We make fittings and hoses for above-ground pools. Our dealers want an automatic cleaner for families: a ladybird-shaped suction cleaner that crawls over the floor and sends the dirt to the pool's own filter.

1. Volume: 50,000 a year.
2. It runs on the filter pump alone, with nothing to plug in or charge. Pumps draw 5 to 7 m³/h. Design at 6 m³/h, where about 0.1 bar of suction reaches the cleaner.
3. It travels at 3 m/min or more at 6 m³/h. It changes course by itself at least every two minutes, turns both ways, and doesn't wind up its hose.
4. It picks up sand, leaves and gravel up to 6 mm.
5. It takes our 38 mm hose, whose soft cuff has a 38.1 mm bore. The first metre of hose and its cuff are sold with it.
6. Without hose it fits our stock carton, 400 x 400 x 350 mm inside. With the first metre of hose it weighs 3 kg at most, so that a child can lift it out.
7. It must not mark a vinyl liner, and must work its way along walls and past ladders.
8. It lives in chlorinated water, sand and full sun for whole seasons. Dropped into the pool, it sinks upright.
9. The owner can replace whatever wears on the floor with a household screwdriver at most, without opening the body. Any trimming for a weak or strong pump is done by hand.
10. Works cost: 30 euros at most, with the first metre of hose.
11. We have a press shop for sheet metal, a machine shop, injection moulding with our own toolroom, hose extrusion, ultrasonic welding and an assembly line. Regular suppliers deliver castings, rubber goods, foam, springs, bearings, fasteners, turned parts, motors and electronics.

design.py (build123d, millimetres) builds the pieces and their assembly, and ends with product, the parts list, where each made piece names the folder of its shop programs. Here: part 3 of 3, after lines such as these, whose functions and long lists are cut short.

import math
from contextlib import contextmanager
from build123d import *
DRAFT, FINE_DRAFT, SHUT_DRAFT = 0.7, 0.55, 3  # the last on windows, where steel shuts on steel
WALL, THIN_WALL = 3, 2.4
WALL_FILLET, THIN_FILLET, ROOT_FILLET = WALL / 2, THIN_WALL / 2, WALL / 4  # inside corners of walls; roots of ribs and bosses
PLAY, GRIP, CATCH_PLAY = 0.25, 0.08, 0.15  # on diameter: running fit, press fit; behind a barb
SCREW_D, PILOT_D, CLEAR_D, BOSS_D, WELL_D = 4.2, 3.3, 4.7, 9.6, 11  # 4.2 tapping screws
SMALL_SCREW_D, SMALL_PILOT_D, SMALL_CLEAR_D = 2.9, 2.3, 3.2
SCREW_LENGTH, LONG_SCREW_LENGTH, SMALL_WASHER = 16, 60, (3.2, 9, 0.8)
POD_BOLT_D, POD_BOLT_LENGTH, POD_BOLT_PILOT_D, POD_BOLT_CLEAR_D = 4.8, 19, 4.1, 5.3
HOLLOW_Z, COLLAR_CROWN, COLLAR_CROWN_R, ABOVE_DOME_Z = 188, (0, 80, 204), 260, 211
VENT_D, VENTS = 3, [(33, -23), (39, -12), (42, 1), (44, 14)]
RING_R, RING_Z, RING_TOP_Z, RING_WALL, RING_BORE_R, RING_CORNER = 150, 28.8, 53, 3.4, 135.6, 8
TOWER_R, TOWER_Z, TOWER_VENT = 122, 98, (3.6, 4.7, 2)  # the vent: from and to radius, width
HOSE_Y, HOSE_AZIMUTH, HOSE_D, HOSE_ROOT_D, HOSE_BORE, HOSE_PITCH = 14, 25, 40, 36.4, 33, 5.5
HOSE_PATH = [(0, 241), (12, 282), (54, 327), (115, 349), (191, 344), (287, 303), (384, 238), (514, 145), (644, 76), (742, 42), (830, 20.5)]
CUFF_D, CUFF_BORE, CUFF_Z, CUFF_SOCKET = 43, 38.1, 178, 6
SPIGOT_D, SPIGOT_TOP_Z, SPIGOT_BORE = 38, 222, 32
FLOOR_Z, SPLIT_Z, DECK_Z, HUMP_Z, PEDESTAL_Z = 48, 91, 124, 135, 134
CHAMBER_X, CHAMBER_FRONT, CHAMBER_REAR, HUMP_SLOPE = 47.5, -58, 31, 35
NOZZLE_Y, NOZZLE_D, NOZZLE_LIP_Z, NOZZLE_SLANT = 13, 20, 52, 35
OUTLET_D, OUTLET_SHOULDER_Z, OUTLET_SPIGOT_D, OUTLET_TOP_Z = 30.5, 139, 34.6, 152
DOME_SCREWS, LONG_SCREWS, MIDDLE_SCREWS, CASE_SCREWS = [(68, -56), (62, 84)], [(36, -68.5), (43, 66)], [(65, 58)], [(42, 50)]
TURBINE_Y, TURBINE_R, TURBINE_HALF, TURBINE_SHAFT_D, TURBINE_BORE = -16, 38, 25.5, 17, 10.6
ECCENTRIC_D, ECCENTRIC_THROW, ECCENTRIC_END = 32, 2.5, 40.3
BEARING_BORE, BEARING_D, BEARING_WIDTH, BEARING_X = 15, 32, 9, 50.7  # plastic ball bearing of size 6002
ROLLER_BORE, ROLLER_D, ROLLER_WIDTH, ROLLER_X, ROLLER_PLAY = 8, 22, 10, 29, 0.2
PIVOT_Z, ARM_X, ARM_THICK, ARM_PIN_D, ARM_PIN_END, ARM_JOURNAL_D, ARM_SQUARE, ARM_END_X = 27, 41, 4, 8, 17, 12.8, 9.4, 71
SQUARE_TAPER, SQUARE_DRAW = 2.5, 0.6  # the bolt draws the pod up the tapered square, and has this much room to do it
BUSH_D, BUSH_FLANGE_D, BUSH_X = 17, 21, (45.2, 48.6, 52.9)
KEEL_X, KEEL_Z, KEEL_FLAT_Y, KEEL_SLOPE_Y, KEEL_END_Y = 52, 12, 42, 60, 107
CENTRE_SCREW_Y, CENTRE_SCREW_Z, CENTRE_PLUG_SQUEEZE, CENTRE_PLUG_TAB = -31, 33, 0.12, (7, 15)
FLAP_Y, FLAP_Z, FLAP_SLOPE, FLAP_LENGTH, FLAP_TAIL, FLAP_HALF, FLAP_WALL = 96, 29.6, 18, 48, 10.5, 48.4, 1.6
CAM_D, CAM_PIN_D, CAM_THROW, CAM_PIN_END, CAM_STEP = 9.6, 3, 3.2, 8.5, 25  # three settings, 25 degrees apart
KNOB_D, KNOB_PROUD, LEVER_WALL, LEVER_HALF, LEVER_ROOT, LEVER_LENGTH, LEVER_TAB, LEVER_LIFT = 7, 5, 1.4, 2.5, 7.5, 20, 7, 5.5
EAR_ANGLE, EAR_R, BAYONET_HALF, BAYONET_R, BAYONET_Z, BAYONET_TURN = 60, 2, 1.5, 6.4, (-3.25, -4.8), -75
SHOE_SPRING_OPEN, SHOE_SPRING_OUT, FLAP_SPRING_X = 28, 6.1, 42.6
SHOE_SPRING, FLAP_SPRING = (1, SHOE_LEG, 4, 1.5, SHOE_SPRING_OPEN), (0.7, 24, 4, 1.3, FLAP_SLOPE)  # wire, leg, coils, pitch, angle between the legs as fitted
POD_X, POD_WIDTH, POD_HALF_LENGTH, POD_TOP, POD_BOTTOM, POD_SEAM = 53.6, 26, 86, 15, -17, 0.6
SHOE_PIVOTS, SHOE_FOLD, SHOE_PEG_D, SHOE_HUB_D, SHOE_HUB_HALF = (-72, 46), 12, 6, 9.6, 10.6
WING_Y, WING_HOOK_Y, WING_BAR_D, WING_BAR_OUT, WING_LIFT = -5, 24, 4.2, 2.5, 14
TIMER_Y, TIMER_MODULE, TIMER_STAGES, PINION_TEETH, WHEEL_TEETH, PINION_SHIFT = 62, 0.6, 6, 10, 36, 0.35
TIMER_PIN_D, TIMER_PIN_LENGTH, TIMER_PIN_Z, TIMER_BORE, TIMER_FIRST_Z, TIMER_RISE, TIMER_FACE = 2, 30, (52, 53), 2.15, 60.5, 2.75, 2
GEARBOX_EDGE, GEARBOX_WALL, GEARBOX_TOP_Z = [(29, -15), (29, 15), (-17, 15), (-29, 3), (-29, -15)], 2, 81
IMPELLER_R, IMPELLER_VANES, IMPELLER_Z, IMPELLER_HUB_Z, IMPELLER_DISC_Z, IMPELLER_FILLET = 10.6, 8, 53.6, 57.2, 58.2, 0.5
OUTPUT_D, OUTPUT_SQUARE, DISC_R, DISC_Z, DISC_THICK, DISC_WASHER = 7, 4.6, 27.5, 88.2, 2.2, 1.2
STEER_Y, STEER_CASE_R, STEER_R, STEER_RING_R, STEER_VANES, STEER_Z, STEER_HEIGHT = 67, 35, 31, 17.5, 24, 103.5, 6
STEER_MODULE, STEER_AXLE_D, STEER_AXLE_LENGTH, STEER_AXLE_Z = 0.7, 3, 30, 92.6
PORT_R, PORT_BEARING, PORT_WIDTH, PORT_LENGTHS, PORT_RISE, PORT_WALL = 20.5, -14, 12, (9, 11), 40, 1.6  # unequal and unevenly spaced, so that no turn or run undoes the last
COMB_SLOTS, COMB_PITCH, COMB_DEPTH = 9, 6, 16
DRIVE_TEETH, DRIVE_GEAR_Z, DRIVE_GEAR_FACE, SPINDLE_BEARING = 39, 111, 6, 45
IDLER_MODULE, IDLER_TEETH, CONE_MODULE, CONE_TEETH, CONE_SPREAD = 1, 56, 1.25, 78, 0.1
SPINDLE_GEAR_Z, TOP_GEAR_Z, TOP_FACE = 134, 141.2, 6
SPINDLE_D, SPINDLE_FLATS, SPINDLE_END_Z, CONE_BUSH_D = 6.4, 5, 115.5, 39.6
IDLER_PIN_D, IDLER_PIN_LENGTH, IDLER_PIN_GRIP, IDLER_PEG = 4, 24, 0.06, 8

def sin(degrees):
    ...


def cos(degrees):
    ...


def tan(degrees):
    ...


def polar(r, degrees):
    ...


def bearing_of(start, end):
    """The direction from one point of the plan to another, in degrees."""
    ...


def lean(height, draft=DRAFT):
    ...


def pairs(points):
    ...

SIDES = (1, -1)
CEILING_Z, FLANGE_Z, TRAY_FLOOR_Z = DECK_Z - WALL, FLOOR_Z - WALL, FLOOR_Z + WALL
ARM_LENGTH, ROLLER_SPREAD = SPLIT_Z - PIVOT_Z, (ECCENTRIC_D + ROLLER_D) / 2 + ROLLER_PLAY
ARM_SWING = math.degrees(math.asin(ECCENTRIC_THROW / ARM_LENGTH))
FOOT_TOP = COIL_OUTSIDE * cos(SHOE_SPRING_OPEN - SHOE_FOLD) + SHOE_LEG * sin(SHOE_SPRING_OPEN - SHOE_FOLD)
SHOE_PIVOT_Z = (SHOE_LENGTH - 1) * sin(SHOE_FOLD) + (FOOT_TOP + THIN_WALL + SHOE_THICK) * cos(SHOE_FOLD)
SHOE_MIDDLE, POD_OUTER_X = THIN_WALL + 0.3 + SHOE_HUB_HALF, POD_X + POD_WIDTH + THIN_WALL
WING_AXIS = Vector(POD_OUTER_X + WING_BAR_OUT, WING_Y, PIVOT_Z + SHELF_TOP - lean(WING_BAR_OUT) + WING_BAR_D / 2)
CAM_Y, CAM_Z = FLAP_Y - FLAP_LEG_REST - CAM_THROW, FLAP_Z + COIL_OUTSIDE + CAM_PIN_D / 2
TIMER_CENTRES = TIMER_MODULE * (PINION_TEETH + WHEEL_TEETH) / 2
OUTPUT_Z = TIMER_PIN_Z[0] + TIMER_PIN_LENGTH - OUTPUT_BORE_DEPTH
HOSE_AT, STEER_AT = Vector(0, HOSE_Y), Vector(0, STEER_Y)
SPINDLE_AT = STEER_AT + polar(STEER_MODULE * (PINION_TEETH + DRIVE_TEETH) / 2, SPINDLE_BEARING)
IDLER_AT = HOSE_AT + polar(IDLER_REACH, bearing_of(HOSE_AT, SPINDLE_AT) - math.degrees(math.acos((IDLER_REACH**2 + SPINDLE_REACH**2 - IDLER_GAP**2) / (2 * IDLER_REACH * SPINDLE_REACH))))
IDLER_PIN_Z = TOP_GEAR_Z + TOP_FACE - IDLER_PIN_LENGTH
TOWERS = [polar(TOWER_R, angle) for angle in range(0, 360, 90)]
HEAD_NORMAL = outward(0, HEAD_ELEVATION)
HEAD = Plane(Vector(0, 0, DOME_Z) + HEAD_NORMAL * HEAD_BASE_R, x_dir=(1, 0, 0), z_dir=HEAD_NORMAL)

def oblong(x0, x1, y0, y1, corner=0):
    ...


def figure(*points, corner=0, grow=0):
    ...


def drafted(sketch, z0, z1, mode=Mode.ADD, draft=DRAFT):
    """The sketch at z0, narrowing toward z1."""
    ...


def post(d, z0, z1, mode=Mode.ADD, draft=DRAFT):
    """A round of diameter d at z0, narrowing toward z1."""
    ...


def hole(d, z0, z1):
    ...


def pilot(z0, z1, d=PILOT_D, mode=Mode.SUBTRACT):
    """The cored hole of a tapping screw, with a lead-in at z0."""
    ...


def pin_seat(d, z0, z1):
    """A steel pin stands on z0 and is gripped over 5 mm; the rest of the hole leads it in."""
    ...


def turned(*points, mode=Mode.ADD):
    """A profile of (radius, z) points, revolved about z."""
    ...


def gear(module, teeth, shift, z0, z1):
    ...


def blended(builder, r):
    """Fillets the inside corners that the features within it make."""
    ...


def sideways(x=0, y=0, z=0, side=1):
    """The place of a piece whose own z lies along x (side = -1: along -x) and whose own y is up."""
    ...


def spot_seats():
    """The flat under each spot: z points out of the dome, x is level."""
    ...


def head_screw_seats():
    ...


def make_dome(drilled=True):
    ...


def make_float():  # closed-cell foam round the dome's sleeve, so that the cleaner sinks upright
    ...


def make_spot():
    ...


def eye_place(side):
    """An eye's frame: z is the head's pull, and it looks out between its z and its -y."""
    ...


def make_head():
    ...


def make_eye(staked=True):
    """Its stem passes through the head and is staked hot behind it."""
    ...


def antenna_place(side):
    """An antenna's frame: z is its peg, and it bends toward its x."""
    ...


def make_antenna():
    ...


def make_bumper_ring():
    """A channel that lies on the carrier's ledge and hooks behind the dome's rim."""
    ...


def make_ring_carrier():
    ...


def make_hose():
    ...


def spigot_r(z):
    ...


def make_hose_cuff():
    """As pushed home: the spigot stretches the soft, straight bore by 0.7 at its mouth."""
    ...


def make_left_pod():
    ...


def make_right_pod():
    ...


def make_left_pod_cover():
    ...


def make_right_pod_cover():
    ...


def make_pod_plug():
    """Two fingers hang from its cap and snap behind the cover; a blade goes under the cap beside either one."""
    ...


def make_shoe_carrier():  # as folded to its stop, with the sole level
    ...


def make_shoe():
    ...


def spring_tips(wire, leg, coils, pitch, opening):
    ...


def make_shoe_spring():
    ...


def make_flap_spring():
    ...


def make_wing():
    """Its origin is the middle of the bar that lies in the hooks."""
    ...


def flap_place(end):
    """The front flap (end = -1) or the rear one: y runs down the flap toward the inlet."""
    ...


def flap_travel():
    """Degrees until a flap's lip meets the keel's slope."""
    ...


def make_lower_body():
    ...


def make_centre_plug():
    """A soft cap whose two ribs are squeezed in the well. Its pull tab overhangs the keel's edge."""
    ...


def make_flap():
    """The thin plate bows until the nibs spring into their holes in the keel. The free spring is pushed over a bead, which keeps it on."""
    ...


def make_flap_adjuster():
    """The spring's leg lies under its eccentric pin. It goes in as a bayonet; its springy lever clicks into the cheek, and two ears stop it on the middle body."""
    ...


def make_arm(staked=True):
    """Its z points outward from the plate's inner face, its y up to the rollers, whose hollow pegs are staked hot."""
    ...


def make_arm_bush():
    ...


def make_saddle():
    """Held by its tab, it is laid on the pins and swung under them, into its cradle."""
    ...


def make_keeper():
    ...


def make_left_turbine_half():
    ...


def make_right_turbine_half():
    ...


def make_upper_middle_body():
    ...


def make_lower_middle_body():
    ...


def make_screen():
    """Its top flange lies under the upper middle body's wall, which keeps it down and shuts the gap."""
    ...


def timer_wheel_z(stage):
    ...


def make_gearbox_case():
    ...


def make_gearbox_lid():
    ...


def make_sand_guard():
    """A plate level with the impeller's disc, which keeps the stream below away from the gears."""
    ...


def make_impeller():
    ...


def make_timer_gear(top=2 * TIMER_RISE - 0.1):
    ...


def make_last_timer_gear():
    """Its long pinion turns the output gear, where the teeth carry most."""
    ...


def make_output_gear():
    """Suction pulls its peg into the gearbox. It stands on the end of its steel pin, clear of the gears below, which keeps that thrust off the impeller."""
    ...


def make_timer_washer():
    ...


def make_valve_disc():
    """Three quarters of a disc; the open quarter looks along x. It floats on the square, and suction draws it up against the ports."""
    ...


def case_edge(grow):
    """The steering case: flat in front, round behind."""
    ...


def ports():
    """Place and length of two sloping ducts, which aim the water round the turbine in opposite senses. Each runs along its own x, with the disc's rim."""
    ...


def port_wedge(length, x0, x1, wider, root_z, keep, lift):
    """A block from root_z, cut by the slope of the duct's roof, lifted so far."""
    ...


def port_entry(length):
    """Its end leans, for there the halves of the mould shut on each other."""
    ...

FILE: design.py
def make_steering_case():
    floor, top = SPLIT_Z + THIN_WALL, CEILING_Z - 0.1
    with BuildPart() as case:
        drafted(case_edge(0), SPLIT_Z, top, draft=FINE_DRAFT)
        with blended(case, THIN_FILLET):
            for x, y in pairs(CASE_SCREWS):
                drafted(oblong(x * 0.6, x + math.copysign(5.5, x), y - 5.5, y + 5.5, 5), SPLIT_Z, floor, draft=0)
            drafted(case_edge(-THIN_WALL), top, floor, Mode.SUBTRACT, FINE_DRAFT)
        with Locations(*pairs(CASE_SCREWS)):
            hole(CLEAR_D, SPLIT_Z, floor)
        with Locations((0, CHAMBER_REAR)):  # comb: water leaves here, leaves stay out
            with GridLocations(COMB_PITCH, 0, COMB_SLOTS, 1):
                drafted(oblong(-COMB_PITCH / 4, COMB_PITCH / 4, -2, 5), top, top - COMB_DEPTH, Mode.SUBTRACT)
        for place, length in ports():
            end, ramp = length / 2 + (STEER_Z - SPLIT_Z - 2) / tan(PORT_RISE), -length * tan(PORT_RISE)
            with Locations(place):
                add(port_wedge(length, -length / 2 - PORT_WALL, end + PORT_WALL, PORT_WALL, floor, Keep.BOTTOM, 2))
                add(port_entry(length), mode=Mode.SUBTRACT)
                add(port_wedge(length, length / 2 - 1, end, 0, STEER_Z, Keep.TOP, ramp), mode=Mode.SUBTRACT)
                add(port_wedge(length, length / 2 + 3, end, 0, SPLIT_Z, Keep.BOTTOM, ramp - 2), mode=Mode.SUBTRACT)  # cores the ramp out
        with Locations(STEER_AT):
            post(7.4, floor, STEER_Z - 0.1)
            pin_seat(STEER_AXLE_D, STEER_AXLE_Z, STEER_Z)
    return case.part


def make_steering_turbine():
    teeth_z, top = DRIVE_GEAR_Z - STEER_Z, CEILING_Z - 0.3 - STEER_Z
    with BuildPart() as turbine:
        post(2 * STEER_R, STEER_HEIGHT, 0)
        with BuildSketch(mode=Mode.PRIVATE) as pocket:
            Circle(STEER_R - 1.6)
            Circle(STEER_RING_R, mode=Mode.SUBTRACT)
            add(figure((0, 0), polar(2 * STEER_R, -180 / STEER_VANES), polar(2 * STEER_R, 180 / STEER_VANES), grow=-0.6), mode=Mode.INTERSECT)
            fillet(pocket.vertices(), ROOT_FILLET)
        with PolarLocations(0, STEER_VANES):
            drafted(pocket.sketch, 0, STEER_HEIGHT, Mode.SUBTRACT)
        with blended(turbine, ROOT_FILLET):
            post(2 * (STEER_RING_R - 1.6), 0, STEER_HEIGHT - 2, Mode.SUBTRACT)
            post(6.8, STEER_HEIGHT - 2, 0)
        post(9.6, STEER_HEIGHT, teeth_z - 0.7)
        gear(STEER_MODULE, PINION_TEETH, PINION_SHIFT, teeth_z - 0.7, teeth_z + 5)
        post(5.4, teeth_z + 5, top)
        for end in (0, top):
            post(STEER_AXLE_D + 0.16 + 2 * lean(end - STEER_HEIGHT, FINE_DRAFT), end, STEER_HEIGHT, Mode.SUBTRACT, FINE_DRAFT)
    return turbine.part


def spindle_flats(grow):
    with BuildSketch() as sketch:
        Circle((SPINDLE_D - 0.6) / 2 + grow)
        Rectangle(2 * SPINDLE_D, SPINDLE_FLATS + 2 * grow, mode=Mode.INTERSECT)
    return sketch.sketch


def make_drive_gear():
    web, top = SPINDLE_END_Z - DRIVE_GEAR_Z, CEILING_Z - 0.3 - DRIVE_GEAR_Z
    rim_d = STEER_MODULE * DRIVE_TEETH - 6
    with BuildPart() as wheel:
        gear(STEER_MODULE, DRIVE_TEETH, -PINION_SHIFT, 0, DRIVE_GEAR_FACE)
        hole(rim_d, 0, web - 2)
        hole(rim_d, web, DRIVE_GEAR_FACE)
        post(SPINDLE_D + 3.6, web, top)
        drafted(spindle_flats(0.03), top, web, Mode.SUBTRACT)
        hole(SMALL_CLEAR_D, 0, web)
    return wheel.part


def make_spindle_gear():
    flats_z, end = CEILING_Z - 0.3 - SPINDLE_GEAR_Z, SPINDLE_END_Z - SPINDLE_GEAR_Z
    with BuildPart() as spindle:
        gear(IDLER_MODULE, PINION_TEETH, PINION_SHIFT, 0, TOP_FACE)
        post(SPINDLE_D, 0, flats_z, draft=FINE_DRAFT)
        drafted(spindle_flats(0), flats_z, end)
        post(3.2, TOP_FACE, end + SCREW_LENGTH + 1, Mode.SUBTRACT)
        pilot(end, end + SCREW_LENGTH - 1, SMALL_PILOT_D)
    return spindle.part


def make_idler():
    """A wheel for the spindle gear, and above it a pinion for the cone gear. It runs on a steel pin."""
    top, rim_d = TOP_GEAR_Z + TOP_FACE - SPINDLE_GEAR_Z, IDLER_MODULE * IDLER_TEETH - 8
    with BuildPart() as idler:
        gear(IDLER_MODULE, IDLER_TEETH, -PINION_SHIFT, 0, TOP_FACE)
        post(rim_d, 0, TOP_FACE - THIN_WALL, Mode.SUBTRACT)
        post(IDLER_PIN_D + 2 * THIN_WALL + 0.4, TOP_FACE - THIN_WALL, 0)
        gear(CONE_MODULE, PINION_TEETH, PINION_SHIFT, TOP_FACE, top)
        for end in (0, top):
            post(IDLER_PIN_D + 0.1 + 2 * lean(end - TOP_FACE, FINE_DRAFT), end, TOP_FACE, Mode.SUBTRACT, FINE_DRAFT)
        with PolarLocations(rim_d / 2 - VENT_D, 3):  # air leaves here
            hole(VENT_D, 0, TOP_FACE)
    return idler.part


def make_cone_bush():
    """It is pressed onto the outlet, so that the swivel has one running fit only."""
    flange, top = TOP_GEAR_Z - 0.1 - OUTLET_SHOULDER_Z, OUTLET_TOP_Z + 0.5 - OUTLET_SHOULDER_Z
    with BuildPart() as bush:
        post(CONE_BUSH_D + 6, 0, flange, draft=0)
        post(CONE_BUSH_D, flange, top, draft=FINE_DRAFT)
        post(OUTLET_SPIGOT_D - GRIP, 0, top, Mode.SUBTRACT, FINE_DRAFT)
        post(OUTLET_SPIGOT_D + 0.8, 0, 0.6, Mode.SUBTRACT, draft=45)
    return bush.part


def make_cone_gear():
    r, shoulder, top = (CONE_BUSH_D + PLAY) / 2, OUTLET_TOP_Z + 1 - TOP_GEAR_Z, SPIGOT_TOP_Z - TOP_GEAR_Z
    rim_d = CONE_MODULE * CONE_TEETH - 9
    with BuildPart() as cone:
        gear(CONE_MODULE, CONE_TEETH, -PINION_SHIFT, 0, TOP_FACE)
        with blended(cone, THIN_FILLET):
            post(rim_d, 0, TOP_FACE - WALL, Mode.SUBTRACT)
            turned((0, 0), (r + WALL - 0.1, 0), (r + WALL, TOP_FACE - WALL), (r + WALL, TOP_FACE), (r + WALL - 0.15, shoulder + 2), (spigot_r(TOP_GEAR_Z + shoulder + 4), shoulder + 4),
                   (spigot_r(SPIGOT_TOP_Z - 1.5), top - 1.5), (spigot_r(SPIGOT_TOP_Z) - 0.8, top), (0, top))
        with PolarLocations(rim_d / 2 - VENT_D, 3):  # air leaves here
            hole(VENT_D, 0, TOP_FACE)
        post(2 * r, 0, shoulder, Mode.SUBTRACT, FINE_DRAFT)
        post(SPIGOT_BORE + 2 * lean(top - shoulder, FINE_DRAFT), shoulder, top, Mode.SUBTRACT, FINE_DRAFT)
    return cone.part


def tapping_screw(d, length):
    """Pan head with a cross recess, stainless steel A4."""
    r, head_r, height = d / 2, 0.95 * d, 0.83 * d
    with BuildPart() as screw:
        turned((0, -length), (0.19 * r, -length), (r, 0.8 * d - length), (r, 0), (head_r, 0), (head_r, 0.58 * height), (0.65 * head_r, height), (0, height))
        with PolarLocations(0, 2, angular_range=180):
            drafted(oblong(-0.52 * d, 0.52 * d, -0.11 * d, 0.11 * d), height, 0.46 * height, Mode.SUBTRACT, draft=6)
    return screw.part


def make_pod_bolt():
    with BuildPart() as bolt:
        turned((0, -POD_BOLT_LENGTH), (0.5, -POD_BOLT_LENGTH), (POD_BOLT_D / 2, 3.8 - POD_BOLT_LENGTH), (POD_BOLT_D / 2, 0), (5.2, 0), (5.2, 0.9), (0, 0.9))
        with BuildSketch(Plane.XY.offset(0.9)):
            RegularPolygon(4, 6, major_radius=False)
        extrude(amount=3.4)
    return bolt.part


def dowel_pin(d, length):
    with BuildPart() as pin:
        post(d, 0, length, draft=0)
        chamfer(pin.edges().filter_by(GeomType.CIRCLE), d / 10)
    return pin.part


def ring_of(bore, d, width, edge=0.3):
    """A washer, or one ring of a bearing."""
    with BuildPart() as ring:
        post(d, 0, width, draft=0)
        if edge:
            chamfer(ring.edges().filter_by(GeomType.CIRCLE), edge)
        hole(bore, 0, width)
    return ring.part


def meshed(angle, at, teeth, other_at, other_teeth):
    """How the other gear stands when this one is turned by angle."""
    line = bearing_of(at, other_at)
    return line + 180 - 180 / other_teeth + (line - angle) * teeth / other_teeth


def from_below(at, z):
    return Pos(*tuple(at)[:2], z) * Rot(180, 0, 0)


if __name__ == "__main__":
    spot, eye, antenna, wing, flap = make_spot(), make_eye(), make_antenna(), make_wing(), make_flap()
    arm, arm_bush, pod_plug, pod_bolt, timer_gear = make_arm(), make_arm_bush(), make_pod_plug(), make_pod_bolt(), make_timer_gear()
    shoe, shoe_carrier, shoe_spring, flap_spring = make_shoe(), make_shoe_carrier(), make_shoe_spring(), make_flap_spring()
    screw, long_screw, small_screw = tapping_screw(SCREW_D, SCREW_LENGTH), tapping_screw(SCREW_D, LONG_SCREW_LENGTH), tapping_screw(SMALL_SCREW_D, SCREW_LENGTH)
    bearing_inner, bearing_outer = ring_of(BEARING_BORE, 20.4, BEARING_WIDTH), ring_of(21, BEARING_D, BEARING_WIDTH)
    roller_inner, roller = ring_of(ROLLER_BORE, 12, ROLLER_WIDTH), ring_of(12.5, ROLLER_D, ROLLER_WIDTH, edge=0.8)
    timer_pin = dowel_pin(TIMER_PIN_D, TIMER_PIN_LENGTH)

    roller_places = [sideways(side * ROLLER_X, TURBINE_Y + end * ROLLER_SPREAD, SPLIT_Z, side) for side in SIDES for end in (-1, 1)]
    shoe_places = [(side, sideways(side * (POD_X + SHOE_MIDDLE), TURBINE_Y + along, SHOE_PIVOT_Z)) for side in SIDES for along in SHOE_PIVOTS]
    shoe_spring_places = [place * Pos(0, 0, side * SHOE_SPRING_OUT) for side, place in shoe_places]
    flap_spring_places = [sideways(end * FLAP_SPRING_X, end * FLAP_Y, FLAP_Z, -end) for end in (-1, 1)]
    bearing_places = [sideways(side * BEARING_X, TURBINE_Y, SPLIT_Z, side) for side in SIDES]
    wing_places = [Pos(side * WING_AXIS.X, WING_Y, WING_AXIS.Z) * Rot(0, 0, 90 - 90 * side) * Rot(0, DRAFT, 0) for side in SIDES]
    keeper_top, timer_at = Pos(0, TURBINE_Y, PIVOT_Z + THIN_WALL), Pos(0, TIMER_Y)

    # Gear trains, phased from their outputs back
    timer_axes = [Vector(TIMER_CENTRES * (stage % 2), TIMER_Y) for stage in range(TIMER_STAGES + 1)]  # impeller first, output last
    timer_angles = [0]
    for stage in range(TIMER_STAGES, 0, -1):
        timer_angles.insert(0, meshed(timer_angles[0], timer_axes[stage], WHEEL_TEETH, timer_axes[stage - 1], PINION_TEETH))
    idler_angle = meshed(0, HOSE_AT, CONE_TEETH, IDLER_AT, PINION_TEETH)
    spindle_angle = meshed(idler_angle, IDLER_AT, IDLER_TEETH, SPINDLE_AT, PINION_TEETH)
    steer_angle = meshed(spindle_angle, SPINDLE_AT, DRIVE_TEETH, STEER_AT, PINION_TEETH)

    assembly = Compound(children=[
        Location() * make_dome(),  # Dome-1
        HEAD.location * make_head(),  # Head-1
        *[eye_place(side) * eye for side in SIDES],  # Eye
        *[antenna_place(side).location * antenna for side in SIDES],  # Antenna
        *[seat.location * spot for seat in spot_seats()],  # Spot
        Pos(0, HOSE_Y, HOLLOW_Z - WALL) * make_float(),  # Float-1
        Location() * make_bumper_ring(),  # Bumper ring-1
        Location() * make_ring_carrier(),  # Ring carrier-1
        Pos(0, HOSE_Y, CUFF_Z) * make_hose_cuff(),  # Hose cuff-1
        Pos(0, HOSE_Y, HOSE_PATH[0][1]) * Rot(0, 0, HOSE_AZIMUTH) * make_hose(),  # Hose-1
        Location() * make_upper_middle_body(),  # Upper middle body-1
        Location() * make_lower_middle_body(),  # Lower middle body-1
        Location() * make_screen(),  # Screen-1
        sideways(0, TURBINE_Y, SPLIT_Z) * make_left_turbine_half(),  # Left turbine half-1
        sideways(0, TURBINE_Y, SPLIT_Z) * make_right_turbine_half(),  # Right turbine half-1
        *[place * bearing_inner for place in bearing_places],  # Turbine bearing inner ring
        *[place * bearing_outer for place in bearing_places],  # Turbine bearing outer ring
        Pos(0, HOSE_Y, OUTLET_SHOULDER_Z) * make_cone_bush(),  # Cone bush-1
        Pos(0, HOSE_Y, TOP_GEAR_Z) * make_cone_gear(),  # Cone gear-1
        Pos(IDLER_AT) * Pos(0, 0, IDLER_PIN_Z) * dowel_pin(IDLER_PIN_D, IDLER_PIN_LENGTH),  # Idler pin-1

        Pos(IDLER_AT) * Pos(0, 0, SPINDLE_GEAR_Z) * Rot(0, 0, idler_angle) * make_idler(),  # Idler-1
        Pos(SPINDLE_AT) * Pos(0, 0, SPINDLE_GEAR_Z) * Rot(0, 0, spindle_angle) * make_spindle_gear(),  # Spindle gear-1
        Pos(SPINDLE_AT) * Pos(0, 0, DRIVE_GEAR_Z) * Rot(0, 0, spindle_angle) * make_drive_gear(),  # Drive gear-1
        Location() * make_steering_case(),  # Steering case-1
        Pos(0, STEER_Y, STEER_AXLE_Z) * dowel_pin(STEER_AXLE_D, STEER_AXLE_LENGTH),  # Steering axle-1
        Pos(0, STEER_Y, STEER_Z) * Rot(0, 0, steer_angle) * make_steering_turbine(),  # Steering turbine-1
        timer_at * make_gearbox_case(),  # Gearbox case-1
        timer_at * Pos(0, 0, IMPELLER_DISC_Z) * make_sand_guard(),  # Sand guard-1
        timer_at * Pos(0, 0, GEARBOX_TOP_Z) * make_gearbox_lid(),  # Gearbox lid-1
        *[Pos(at) * Pos(0, 0, z) * timer_pin for at, z in zip(timer_axes, TIMER_PIN_Z)],  # Timer pin
        timer_at * Rot(0, 0, timer_angles[0]) * make_impeller(),  # Impeller-1
        *[Pos(timer_axes[k]) * Pos(0, 0, timer_wheel_z(k - 1)) * Rot(0, 0, timer_angles[k]) * timer_gear for k in range(1, TIMER_STAGES - 1)],  # Timer gear
        Pos(timer_axes[-2]) * Pos(0, 0, timer_wheel_z(TIMER_STAGES - 2)) * Rot(0, 0, timer_angles[-2]) * make_last_timer_gear(),  # Last timer gear-1
        timer_at * Pos(0, 0, OUTPUT_Z) * make_output_gear(),  # Output gear-1
        timer_at * Pos(0, 0, DISC_Z - DISC_WASHER) * make_timer_washer(),  # Timer washer-1
        timer_at * Pos(0, 0, DISC_Z) * make_valve_disc(),  # Valve disc-1
        Location() * make_lower_body(),  # Lower body-1
        Pos(0, CENTRE_SCREW_Y, KEEL_Z) * make_centre_plug(),  # Centre plug-1
        Pos(0, TURBINE_Y, PIVOT_Z) * make_saddle(),  # Saddle-1
        Pos(0, TURBINE_Y, PIVOT_Z) * make_keeper(),  # Keeper-1
        *[sideways(side * BUSH_X[0], TURBINE_Y, PIVOT_Z, side) * arm_bush for side in SIDES],  # Arm bush
        *[sideways(side * ARM_X, TURBINE_Y, PIVOT_Z, side) * arm for side in SIDES],  # Arm
        *[place * roller_inner for place in roller_places],  # Roller inner ring
        *[place * roller for place in roller_places],  # Roller
        sideways(POD_X, TURBINE_Y, PIVOT_Z) * make_left_pod(),  # Left pod-1
        sideways(-POD_X, TURBINE_Y, PIVOT_Z) * make_right_pod(),  # Right pod-1
        sideways(POD_X + POD_WIDTH, TURBINE_Y, PIVOT_Z) * make_left_pod_cover(),  # Left pod cover-1
        sideways(-POD_X - POD_WIDTH, TURBINE_Y, PIVOT_Z) * make_right_pod_cover(),  # Right pod cover-1
        *[sideways(side * (ARM_END_X + SQUARE_DRAW + THIN_WALL), TURBINE_Y, PIVOT_Z, side) * pod_bolt for side in SIDES],  # Pod bolt
        *[sideways(side * POD_OUTER_X, TURBINE_Y, PIVOT_Z, side) * pod_plug for side in SIDES],  # Pod plug
        *[place * Rot(0, 0, -SHOE_FOLD) * shoe_carrier for side, place in shoe_places],  # Shoe carrier
        *[place * Rot(0, 0, -SHOE_FOLD) * Pos(0, -FOOT_TOP - THIN_WALL, 0) * Rot(-90, 0, 0) * shoe for side, place in shoe_places],  # Shoe
        *[place * shoe_spring for place in shoe_spring_places],  # Shoe spring
        *[place * wing for place in wing_places],  # Wing
        *[flap_place(end) * flap for end in (-1, 1)],  # Flap
        *[place * flap_spring for place in flap_spring_places],  # Flap spring
        sideways(KEEL_X, CAM_Y, CAM_Z) * make_flap_adjuster(),  # Flap adjuster-1
        keeper_top * ring_of(*SMALL_WASHER, edge=0),  # Small washer-1
        from_below(SPINDLE_AT, SPINDLE_END_Z - 2) * small_screw,  # Small screw-1
        keeper_top * Pos(0, 0, SMALL_WASHER[2]) * small_screw,  # Small screw-2
        *[seat.location * Rot(180, 0, 0) * screw for seat in head_screw_seats()],  # Screw
        *[from_below(at, PEDESTAL_Z - WALL) * screw for at in pairs(DOME_SCREWS)],  # Screw
        *[from_below(at, SPLIT_Z) * screw for at in pairs(CASE_SCREWS)],  # Screw
        *[from_below(at, SPLIT_Z - WALL) * screw for at in pairs(MIDDLE_SCREWS)],  # Screw
        *[from_below(at, TOWER_Z - WALL) * screw for at in TOWERS],  # Screw
        *[from_below((0, CENTRE_SCREW_Y), CENTRE_SCREW_Z - WALL) * screw],  # Screw
        *[from_below(at, FLANGE_Z) * long_screw for at in pairs(LONG_SCREWS)],  # Long screw
    ])

    X, Y, UP, DOWN = (1, 0, 0), (0, 1, 0), (0, 0, 1), (0, 0, -1)
    HANDS = [(1, "left", 1), (2, "right", -1)]
    CORNERS = ["left front", "left rear", "right front", "right rear"]
    ROTOR = ["Left turbine half-1", "Right turbine half-1"]
    FLAPS = [(1, "front flap", -1), (2, "rear flap", 1)]
    TIMER_TRAIN = [("impeller", "Impeller-1"), *((f"timer gear {k}", f"Timer gear-{k}") for k in range(1, TIMER_STAGES - 1)), ("last timer gear", "Last timer gear-1"), ("timer", "Output gear-1")]
    RED, BLACK, BLUE, WHITE, GREY, TEAL = "#c0301f plastic", "#1c1a1c plastic", "#2c5a9c plastic", "#eeeae0 plastic", "#8e8d94 plastic", "#3fa9bd plastic"

    def copies(name, first, last):
        return [f"{name}-{k}" for k in range(first, last + 1)]

    def made(material, finish, *names, **more):
        return {name: {"folder": name.lower().replace(" ", "_"), "material": material, "finish": finish, **more} for name in names}

    def stainless(name, **more):
        return {"bought": name, "material": "stainless steel 316", "finish": "stainless steel", **more}

    def hinge(name, on, at, axis, **more):
        return {"name": name, "type": "hinge", "on": on, "moves": name, "at": tuple(at), "axis": axis, **more}

    def put(names, way, travel):
        return {"put": [names] if isinstance(names, str) else names, "from": tuple(way), "travel": travel}

    def group(name, first, *steps):
        return {"group": name, "steps": [{"put": [first]}, *steps]}

    def spring(copy, place, sizes, fixed, moving):
        held, free = (tuple((place * Pos(tip)).position) for tip in spring_tips(*sizes))
        return {"copy": copy, "from": [fixed, held], "to": [moving, free]}

    def pod_steps(n, hand, side):
        out, shoes = (side, 0, 0), (2 * n - 1, 2 * n)
        return group(f"{hand} pod", f"{hand.title()} pod-1", put(copies("Shoe carrier", *shoes), out, 30), put(copies("Shoe spring", *shoes), out, 20),
                     put(f"{hand.title()} pod cover-1", out, 10), put(copies("Shoe", *shoes), (0, -sin(SHOE_FOLD), -cos(SHOE_FOLD)), 12))

    def arm_steps(n, hand, side):
        return group(f"{hand} arm", f"Arm-{n}", *(put([f"Roller inner ring-{k}", f"Roller-{k}"], (-side, 0, 0), 15) for k in (2 * n - 1, 2 * n)))

    def stride(k, steer):
        turbine, down = 90 + 180 * k, (1, 2) if k % 2 else (0, 3)
        return {"seconds": 0.5, "steady": True, "move": {
            "turbine": turbine, "timer": -30 * (k + 1), "hose connector": steer, "bumper ring": 15 * k,
            **{f"{corner} roller": -turbine * ECCENTRIC_D / ROLLER_D for corner in CORNERS},
            **{f"{corner} shoe": 0.6 * SHOE_FOLD * (n in down) for n, corner in enumerate(CORNERS)},
            **{f"{hand} wing": WING_LIFT / 2 * ((k + n) % 2) for n, hand, side in HANDS},
            **{name: 8 * ((k + n) % 2) for n, name, end in FLAPS}}}

    BEARING = "open plastic ball bearing 15x32x9, acetal rings, glass balls"
    ROLLER = "rubber-tyred roller on a plastic ball bearing 8x22x10"
    HOSE = "corrugated pool cleaner leader hose 38 mm x 1 m with cuff"

    product = {
        "name": "Magic Clean ladybird suction pool cleaner",
        "yearly": 50000,
        "pieces": {
            **made("ASA", RED, "Dome"), **made("ASA", BLACK, "Head", "Spot"), **made("ASA", BLUE, "Eye", set=True), **made("TPU", "#2b437a plastic", "Antenna"),
            **made("HDPE", "#262428 plastic", "Bumper ring"), **made("ABS", BLACK, "Ring carrier"),
            **made("ABS", WHITE, "Upper middle body", "Lower middle body", "Steering case"),
            **made("ABS", GREY, "Lower body", "Left pod", "Right pod", "Left pod cover", "Right pod cover"),
            **made("HDPE", GREY, "Pod plug"), **made("PP", WHITE, "Screen"), **made("PP", "#c9c9cf plastic", "Flap", flexible=True),
            **made("foam", "white", "Float"), **made("TPU", "#85848c plastic", "Wing", "Centre plug"), **made("TPE", "#5c5650 plastic", "Shoe"),
            **made("PP-GF30", WHITE, "Arm", set=True),
            **made("acetal (POM)", BLACK, "Left turbine half", "Right turbine half", "Spindle gear", "Idler"), **made("acetal (POM)", TEAL, "Steering turbine", "Saddle", "Keeper"),
            **made("acetal (POM)", "#e0242c plastic", "Valve disc", "Cone bush"), **made("acetal (POM)", GREY, "Shoe carrier"),
            **made("acetal (POM)", WHITE, "Cone gear", "Drive gear", "Arm bush", "Flap adjuster", "Gearbox case", "Gearbox lid", "Sand guard", "Impeller", "Timer gear", "Last timer gear", "Output gear", "Timer washer"),
            **made("stainless steel 316", "stainless steel", "Shoe spring"), **made("stainless steel 316", "stainless steel", "Flap spring", flexible=True),  # hard-drawn spring wire, EN 10270-3 1.4401
            "Hose": {"bought": HOSE, "material": "LDPE", "finish": "#f0edf2 plastic", "grams": 190},
            "Hose cuff": {"bought": HOSE, "material": "LDPE", "finish": "#b8262e plastic", "grams": 23},
            "Turbine bearing inner ring": {"bought": BEARING, "material": "acetal (POM)", "finish": BLACK, "grams": 3},
            "Turbine bearing outer ring": {"bought": BEARING, "material": "acetal (POM)", "finish": BLACK, "grams": 6},
            "Roller inner ring": {"bought": ROLLER, "material": "acetal (POM)", "finish": WHITE, "grams": 1},
            "Roller": {"bought": ROLLER, "material": "acetal (POM)", "finish": "black rubber", "grams": 3.5},
            "Screw": stainless(f"TAPPING {SCREW_D}x{SCREW_LENGTH}"),
            "Long screw": stainless(f"TAPPING {SCREW_D}x{LONG_SCREW_LENGTH}"),
            "Small screw": stainless(f"TAPPING {SMALL_SCREW_D}x{SCREW_LENGTH}"),
            "Pod bolt": stainless(f"hexagon washer head tapping screw ISO 7053 ST{POD_BOLT_D}x{POD_BOLT_LENGTH} A4",
                                  threads=[{"male": True, "d": POD_BOLT_D, "pitch": -1.6, "from": (0, 0, 0), "to": (0, 0, -POD_BOLT_LENGTH)}]),
            "Small washer": stainless("large washer ISO 7093 M3 A4"),
            "Timer pin": stainless(f"ISO2338 {TIMER_PIN_D}x{TIMER_PIN_LENGTH}"),
            "Idler pin": stainless(f"ISO2338 {IDLER_PIN_D}x{IDLER_PIN_LENGTH}"),
            "Steering axle": stainless(f"ISO2338 {STEER_AXLE_D}x{STEER_AXLE_LENGTH}"),
        },
        "bodies": {
            "hose": ["Hose-1", "Hose cuff-1", "Cone gear-1"],  # the hose resists twisting, so the body turns beneath it
            "frame": [*(f"{name}-1" for name in ("Dome", "Head", "Ring carrier", "Upper middle body", "Lower middle body", "Lower body", "Screen", "Cone bush", "Steering case",
                                                "Steering axle", "Gearbox case", "Gearbox lid", "Sand guard", "Timer washer", "Centre plug", "Saddle", "Keeper", "Float", "Idler pin", "Small washer")),
                      *(f"{name}-{k}" for name in ("Eye", "Antenna", "Turbine bearing outer ring", "Timer pin", "Arm bush", "Flap spring") for k in (1, 2)),
                      *copies("Spot", 1, 6), *copies("Screw", 1, 15), *copies("Long screw", 1, 4), "Small screw-2"],
            "turbine": [*ROTOR, *copies("Turbine bearing inner ring", 1, 2)],
            **{f"{hand} arm": [f"Arm-{n}", f"{hand.title()} pod-1", f"{hand.title()} pod cover-1", f"Pod bolt-{n}", f"Pod plug-{n}",
                               *copies("Roller inner ring", 2 * n - 1, 2 * n), *copies("Shoe spring", 2 * n - 1, 2 * n)] for n, hand, side in HANDS},
            **{f"{corner} roller": [f"Roller-{k}"] for k, corner in enumerate(CORNERS, 1)},
            **{f"{corner} shoe": [f"Shoe carrier-{k}", f"Shoe-{k}"] for k, corner in enumerate(CORNERS, 1)},
            **{f"{hand} wing": [f"Wing-{n}"] for n, hand, side in HANDS},
            **{name: [f"Flap-{n}"] for n, name, end in FLAPS},
            "adjuster": ["Flap adjuster-1"],
            "bumper ring": ["Bumper ring-1"],
            "idler": ["Idler-1"],
            "spindle": ["Spindle gear-1", "Drive gear-1", "Small screw-1"],
            "steering turbine": ["Steering turbine-1"],
            **{name: [copy] for name, copy in TIMER_TRAIN[:-1]},
            "timer": ["Output gear-1", "Valve disc-1"],
        },
        "joins": [
            *([copy, "Dome-1", "snap"] for copy in copies("Spot", 1, 6)),
            *([copy, "Head-1", "stake"] for copy in copies("Eye", 1, 2)),
            *([copy, "Head-1", "snap"] for copy in copies("Antenna", 1, 2)),
            ["Float-1", "Dome-1", "press"],
            [*ROTOR, "weld"],  # an ultrasonic shear joint, as on the pods
            *([copy, half, "press"] for copy, half in zip(copies("Turbine bearing inner ring", 1, 2), ROTOR)),  # shut in as well, like the pins and the axle
            *([copy, "Gearbox case-1", "press"] for copy in copies("Timer pin", 1, 2)),
            ["Sand guard-1", "Gearbox case-1", "press"],
            *([f"Roller inner ring-{k}", f"Arm-{(k + 1) // 2}", "stake"] for k in range(1, 5)),
            *([f"Shoe-{k}", f"Shoe carrier-{k}", "snap"] for k in range(1, 5)),
            *([f"{hand.title()} pod cover-1", f"{hand.title()} pod-1", "weld"] for n, hand, side in HANDS),
            *([f"{hand.title()} pod-1", f"Arm-{n}", "press"] for n, hand, side in HANDS),
            *([f"Pod plug-{n}", f"{hand.title()} pod cover-1", "snap"] for n, hand, side in HANDS),
            ["Steering axle-1", "Steering case-1", "press"],
            ["Idler pin-1", "Upper middle body-1", "press"],
            ["Cone bush-1", "Upper middle body-1", "press"],
            ["Centre plug-1", "Lower body-1", "press"],
            ["Hose cuff-1", "Cone gear-1", "press"],  # a taper, pushed on until it is tight
        ],
        "joints": [
            hinge("hose connector", "hose", (0, HOSE_Y, TOP_GEAR_Z), DOWN, moves="frame"),
            hinge("turbine", "frame", (0, TURBINE_Y, SPLIT_Z), X),
            *(hinge(f"{hand} arm", "frame", (side * POD_X, TURBINE_Y, PIVOT_Z), X, range=[-ARM_SWING, ARM_SWING]) for n, hand, side in HANDS),
            *(hinge(f"{corner} roller", f"{corner.split()[0]} arm", place.position, X) for corner, place in zip(CORNERS, roller_places)),
            *(hinge(f"{corner} shoe", f"{corner.split()[0]} arm", place.position, X, range=[0, SHOE_FOLD]) for corner, (side, place) in zip(CORNERS, shoe_places)),
            *(hinge(f"{hand} wing", f"{hand} arm", place.position, (0, -side, 0), range=[0, WING_LIFT], holds_by="load") for (n, hand, side), place in zip(HANDS, wing_places)),
            *(hinge(name, "frame", flap_place(end).position, (-end, 0, 0), range=[0, flap_travel()]) for n, name, end in FLAPS),
            hinge("adjuster", "frame", (KEEL_X, CAM_Y, CAM_Z), X, range=[-CAM_STEP, CAM_STEP], after={"adjuster lever": LEVER_LIFT}, holds_by=["Flap adjuster-1", "Lower body-1"]),
            hinge("bumper ring", "frame", (0, 0, RING_Z), UP),
            hinge("idler", "frame", IDLER_AT + Vector(0, 0, SPINDLE_GEAR_Z), UP),
            hinge("spindle", "frame", SPINDLE_AT + Vector(0, 0, DECK_Z), UP),
            hinge("steering turbine", "frame", (0, STEER_Y, STEER_Z), UP),
            *(hinge(name, "frame", at + Vector(0, 0, timer_wheel_z(k - 1)), UP) for k, ((name, copy), at) in enumerate(zip(TIMER_TRAIN, timer_axes))),
        ],
        "stops": [
            *({"joint": f"{corner} shoe", "at": at, "between": [f"Shoe carrier-{k}", f"{corner.split()[0].title()} pod-1"]} for k, corner in enumerate(CORNERS, 1) for at in (0, SHOE_FOLD)),
            *({"joint": f"{hand} wing", "at": 0, "between": [f"Wing-{n}", f"{hand.title()} pod cover-1"]} for n, hand, side in HANDS),
            *({"joint": name, "at": at, "between": [f"Flap-{n}", "Lower body-1"]} for n, name, end in FLAPS for at in (0, flap_travel())),
            *({"joint": "adjuster", "at": at, "between": ["Flap adjuster-1", "Lower middle body-1"]} for at in (-CAM_STEP, CAM_STEP)),
        ],
        "limbs": [{"name": "adjuster lever", "of": "Flap adjuster-1", "box": [(-LEVER_ROOT, -LEVER_LENGTH - 1, -2), (LEVER_ROOT, -LEVER_ROOT, LEVER_TAB + 2)],
                   "at": (KEEL_X + LEVER_WALL / 2, CAM_Y, CAM_Z - LEVER_ROOT), "axis": (0, -1, 0), "range": [0, LEVER_LIFT]}],
        # Each eccentric pushes its arm to and fro by the two rollers that straddle it
        "followers": [{"joint": f"{corner.split()[0]} arm", "between": [f"Roller-{k}", ROTOR[k > 2]], "pushed": True} for k, corner in enumerate(CORNERS, 1)],
        "couples": [
            {"follows": "idler", "drive": "hose connector", "ratio": -CONE_TEETH / PINION_TEETH, "between": ["Idler-1", "Cone gear-1"]},
            {"follows": "spindle", "drive": "idler", "ratio": -IDLER_TEETH / PINION_TEETH, "between": ["Spindle gear-1", "Idler-1"]},
            {"follows": "steering turbine", "drive": "spindle", "ratio": -DRIVE_TEETH / PINION_TEETH, "between": ["Steering turbine-1", "Drive gear-1"]},
            *({"follows": fast[0], "drive": slow[0], "ratio": -WHEEL_TEETH / PINION_TEETH, "between": [fast[1], slow[1]]} for slow, fast in zip(TIMER_TRAIN[::-1], TIMER_TRAIN[-2::-1])),
        ],
        "springs": [
            *(spring(f"Shoe spring-{k}", place, SHOE_SPRING, f"{corner.split()[0]} arm", f"{corner} shoe") for k, (corner, place) in enumerate(zip(CORNERS, shoe_spring_places), 1)),
            *(spring(f"Flap spring-{n}", place, FLAP_SPRING, "frame", name) for (n, name, end), place in zip(FLAPS, flap_spring_places)),
        ],
        "bends": [["Flap spring-2", "Flap adjuster-1"]],
        # Nothing is electric: the pool's filter pump draws 6 m3/h through three water turbines, at 0.1 bar of suction, or 0.08 while a steering port is open.
        # Main turbine: a 20 mm jet of 3.5 m/s on vanes at 29 mm. Steering: 0.0095 N m stalled, through 170 to 1, of which 59% arrives.
        # Timer: 0.3 mN m stalled and 730 rpm free, through 2177 to 1, of which 45% arrives. In three minutes: a left spiral, a run of 2 m, a tighter right spiral, a run of 4 m.
        "drives": [
            {"joint": "turbine", "by": ["Lower middle body-1", ROTOR[0]], "rated": 0.055, "peak": 0.1, "speed": 3000, "brake": False},
            {"joint": "hose connector", "by": ["Steering case-1", "Steering turbine-1"], "rated": 0.6, "peak": 0.9, "speed": 12, "brake": False},
            {"joint": "timer", "by": ["Gearbox case-1", "Impeller-1"], "rated": 0.05, "peak": 0.3, "speed": 2, "brake": False},
        ],
        "order": [
            {"put": ["Dome-1"]},
            group("head", "Head-1", put(copies("Eye", 1, 2), HEAD_NORMAL, 30), put(copies("Antenna", 1, 2), HEAD_NORMAL, 25)),
            put("@head", HEAD_NORMAL, 30), put(copies("Screw", 1, 2), -HEAD_NORMAL, 25), put("Float-1", DOWN, 45),
            *(put(f"Spot-{k}", seat.z_dir, 15) for k, seat in enumerate(spot_seats(), 1)),
            group("upper body", "Upper middle body-1", put("Spindle gear-1", UP, 35), put("Drive gear-1", DOWN, 40), put("Small screw-1", DOWN, 40),
                  put("Idler pin-1", UP, 20), put("Idler-1", UP, 20), put("Cone bush-1", UP, 20), put("Cone gear-1", UP, 20)),
            put("@upper body", DOWN, 200), put(copies("Screw", 3, 6), DOWN, 120),
            group("steering", "Steering case-1", put("Steering axle-1", UP, 35), put("Steering turbine-1", UP, 30)),
            put("@steering", DOWN, 100), put(copies("Screw", 7, 8), DOWN, 80),
            group("gearbox", "Gearbox case-1", put("Sand guard-1", UP, 40), put(copies("Timer pin", 1, 2), UP, 40), *(put(copy, UP, 40) for name, copy in TIMER_TRAIN),
                  put("Gearbox lid-1", UP, 15), put("Timer washer-1", UP, 10), put("Valve disc-1", UP, 10)),
            group("rotor", ROTOR[0], put(ROTOR[1], (-1, 0, 0), 10), *(put([f"Turbine bearing inner ring-{n}", f"Turbine bearing outer ring-{n}"], (side, 0, 0), 20) for n, hand, side in HANDS)),
            group("middle body", "Lower middle body-1", put("@gearbox", UP, 50), put("Screen-1", UP, 50), put("@rotor", UP, 50)),
            put("@middle body", DOWN, 110), put(copies("Screw", 9, 10), DOWN, 80),
            put("Bumper ring-1", DOWN, 30), put("Ring carrier-1", DOWN, 80), put(copies("Screw", 11, 14), DOWN, 85),
            *(pod_steps(*hand) for hand in HANDS), *(arm_steps(*hand) for hand in HANDS),
            group("walking unit", "Lower body-1",
                  {**put("Flap adjuster-1", X, 15), "turn": {"at": (KEEL_X, CAM_Y, CAM_Z), "axis": X, "angle": BAYONET_TURN}},
                  *({"put": [f"Arm bush-{n}"], "path": [(-side * 12, 0, 0), (0, 0, 40)]} for n, hand, side in HANDS),
                  *({"put": [f"@{hand} arm"], "path": [(-side * 26.8, 0, 0), (0, 0, 40)]} for n, hand, side in HANDS),
                  {**put("Saddle-1", UP, 40), "turn": {"at": (0, TURBINE_Y, PIVOT_Z), "axis": X, "angle": 180}}, put("Keeper-1", UP, 40), put("Small washer-1", UP, 30), put("Small screw-2", UP, 40),
                  *(step for n, hand, side in HANDS for step in (put(f"@{hand} pod", (side, 0, 0), 25), put(f"Pod bolt-{n}", (side, 0, 0), 35), put(f"Wing-{n}", UP, 35), put(f"Pod plug-{n}", (side, 0, 0), 15)))),
            put("@walking unit", DOWN, 100), put([*copies("Long screw", 1, 4), "Screw-15"], DOWN, 100), put("Centre plug-1", DOWN, 15),
            *(step for n, name, end in FLAPS for step in (group(name, f"Flap-{n}", {"put": [f"Flap spring-{n}"], "path": [(-end * 12, 0, 0), (0, 0, 25)]}), put(f"@{name}", DOWN, 40))),
            put(["Hose cuff-1", "Hose-1"], UP, 60),
        ],
        "show": [stride(k, steer) for k, steer in enumerate((-25, -50, -50, -50, -25, 0, 25, 50, 50, 50, 25, 0))],
        "spec": {
            "grams": 2500,
            "flows": [{"of": "water", "bar": 0.1, "in": (0, NOZZLE_Y, KEEL_Z + 4), "out": (0, HOSE_Y, SPIGOT_TOP_Z - 4), "bore": NOZZLE_D}],  # suction, not pressure
        },
    }
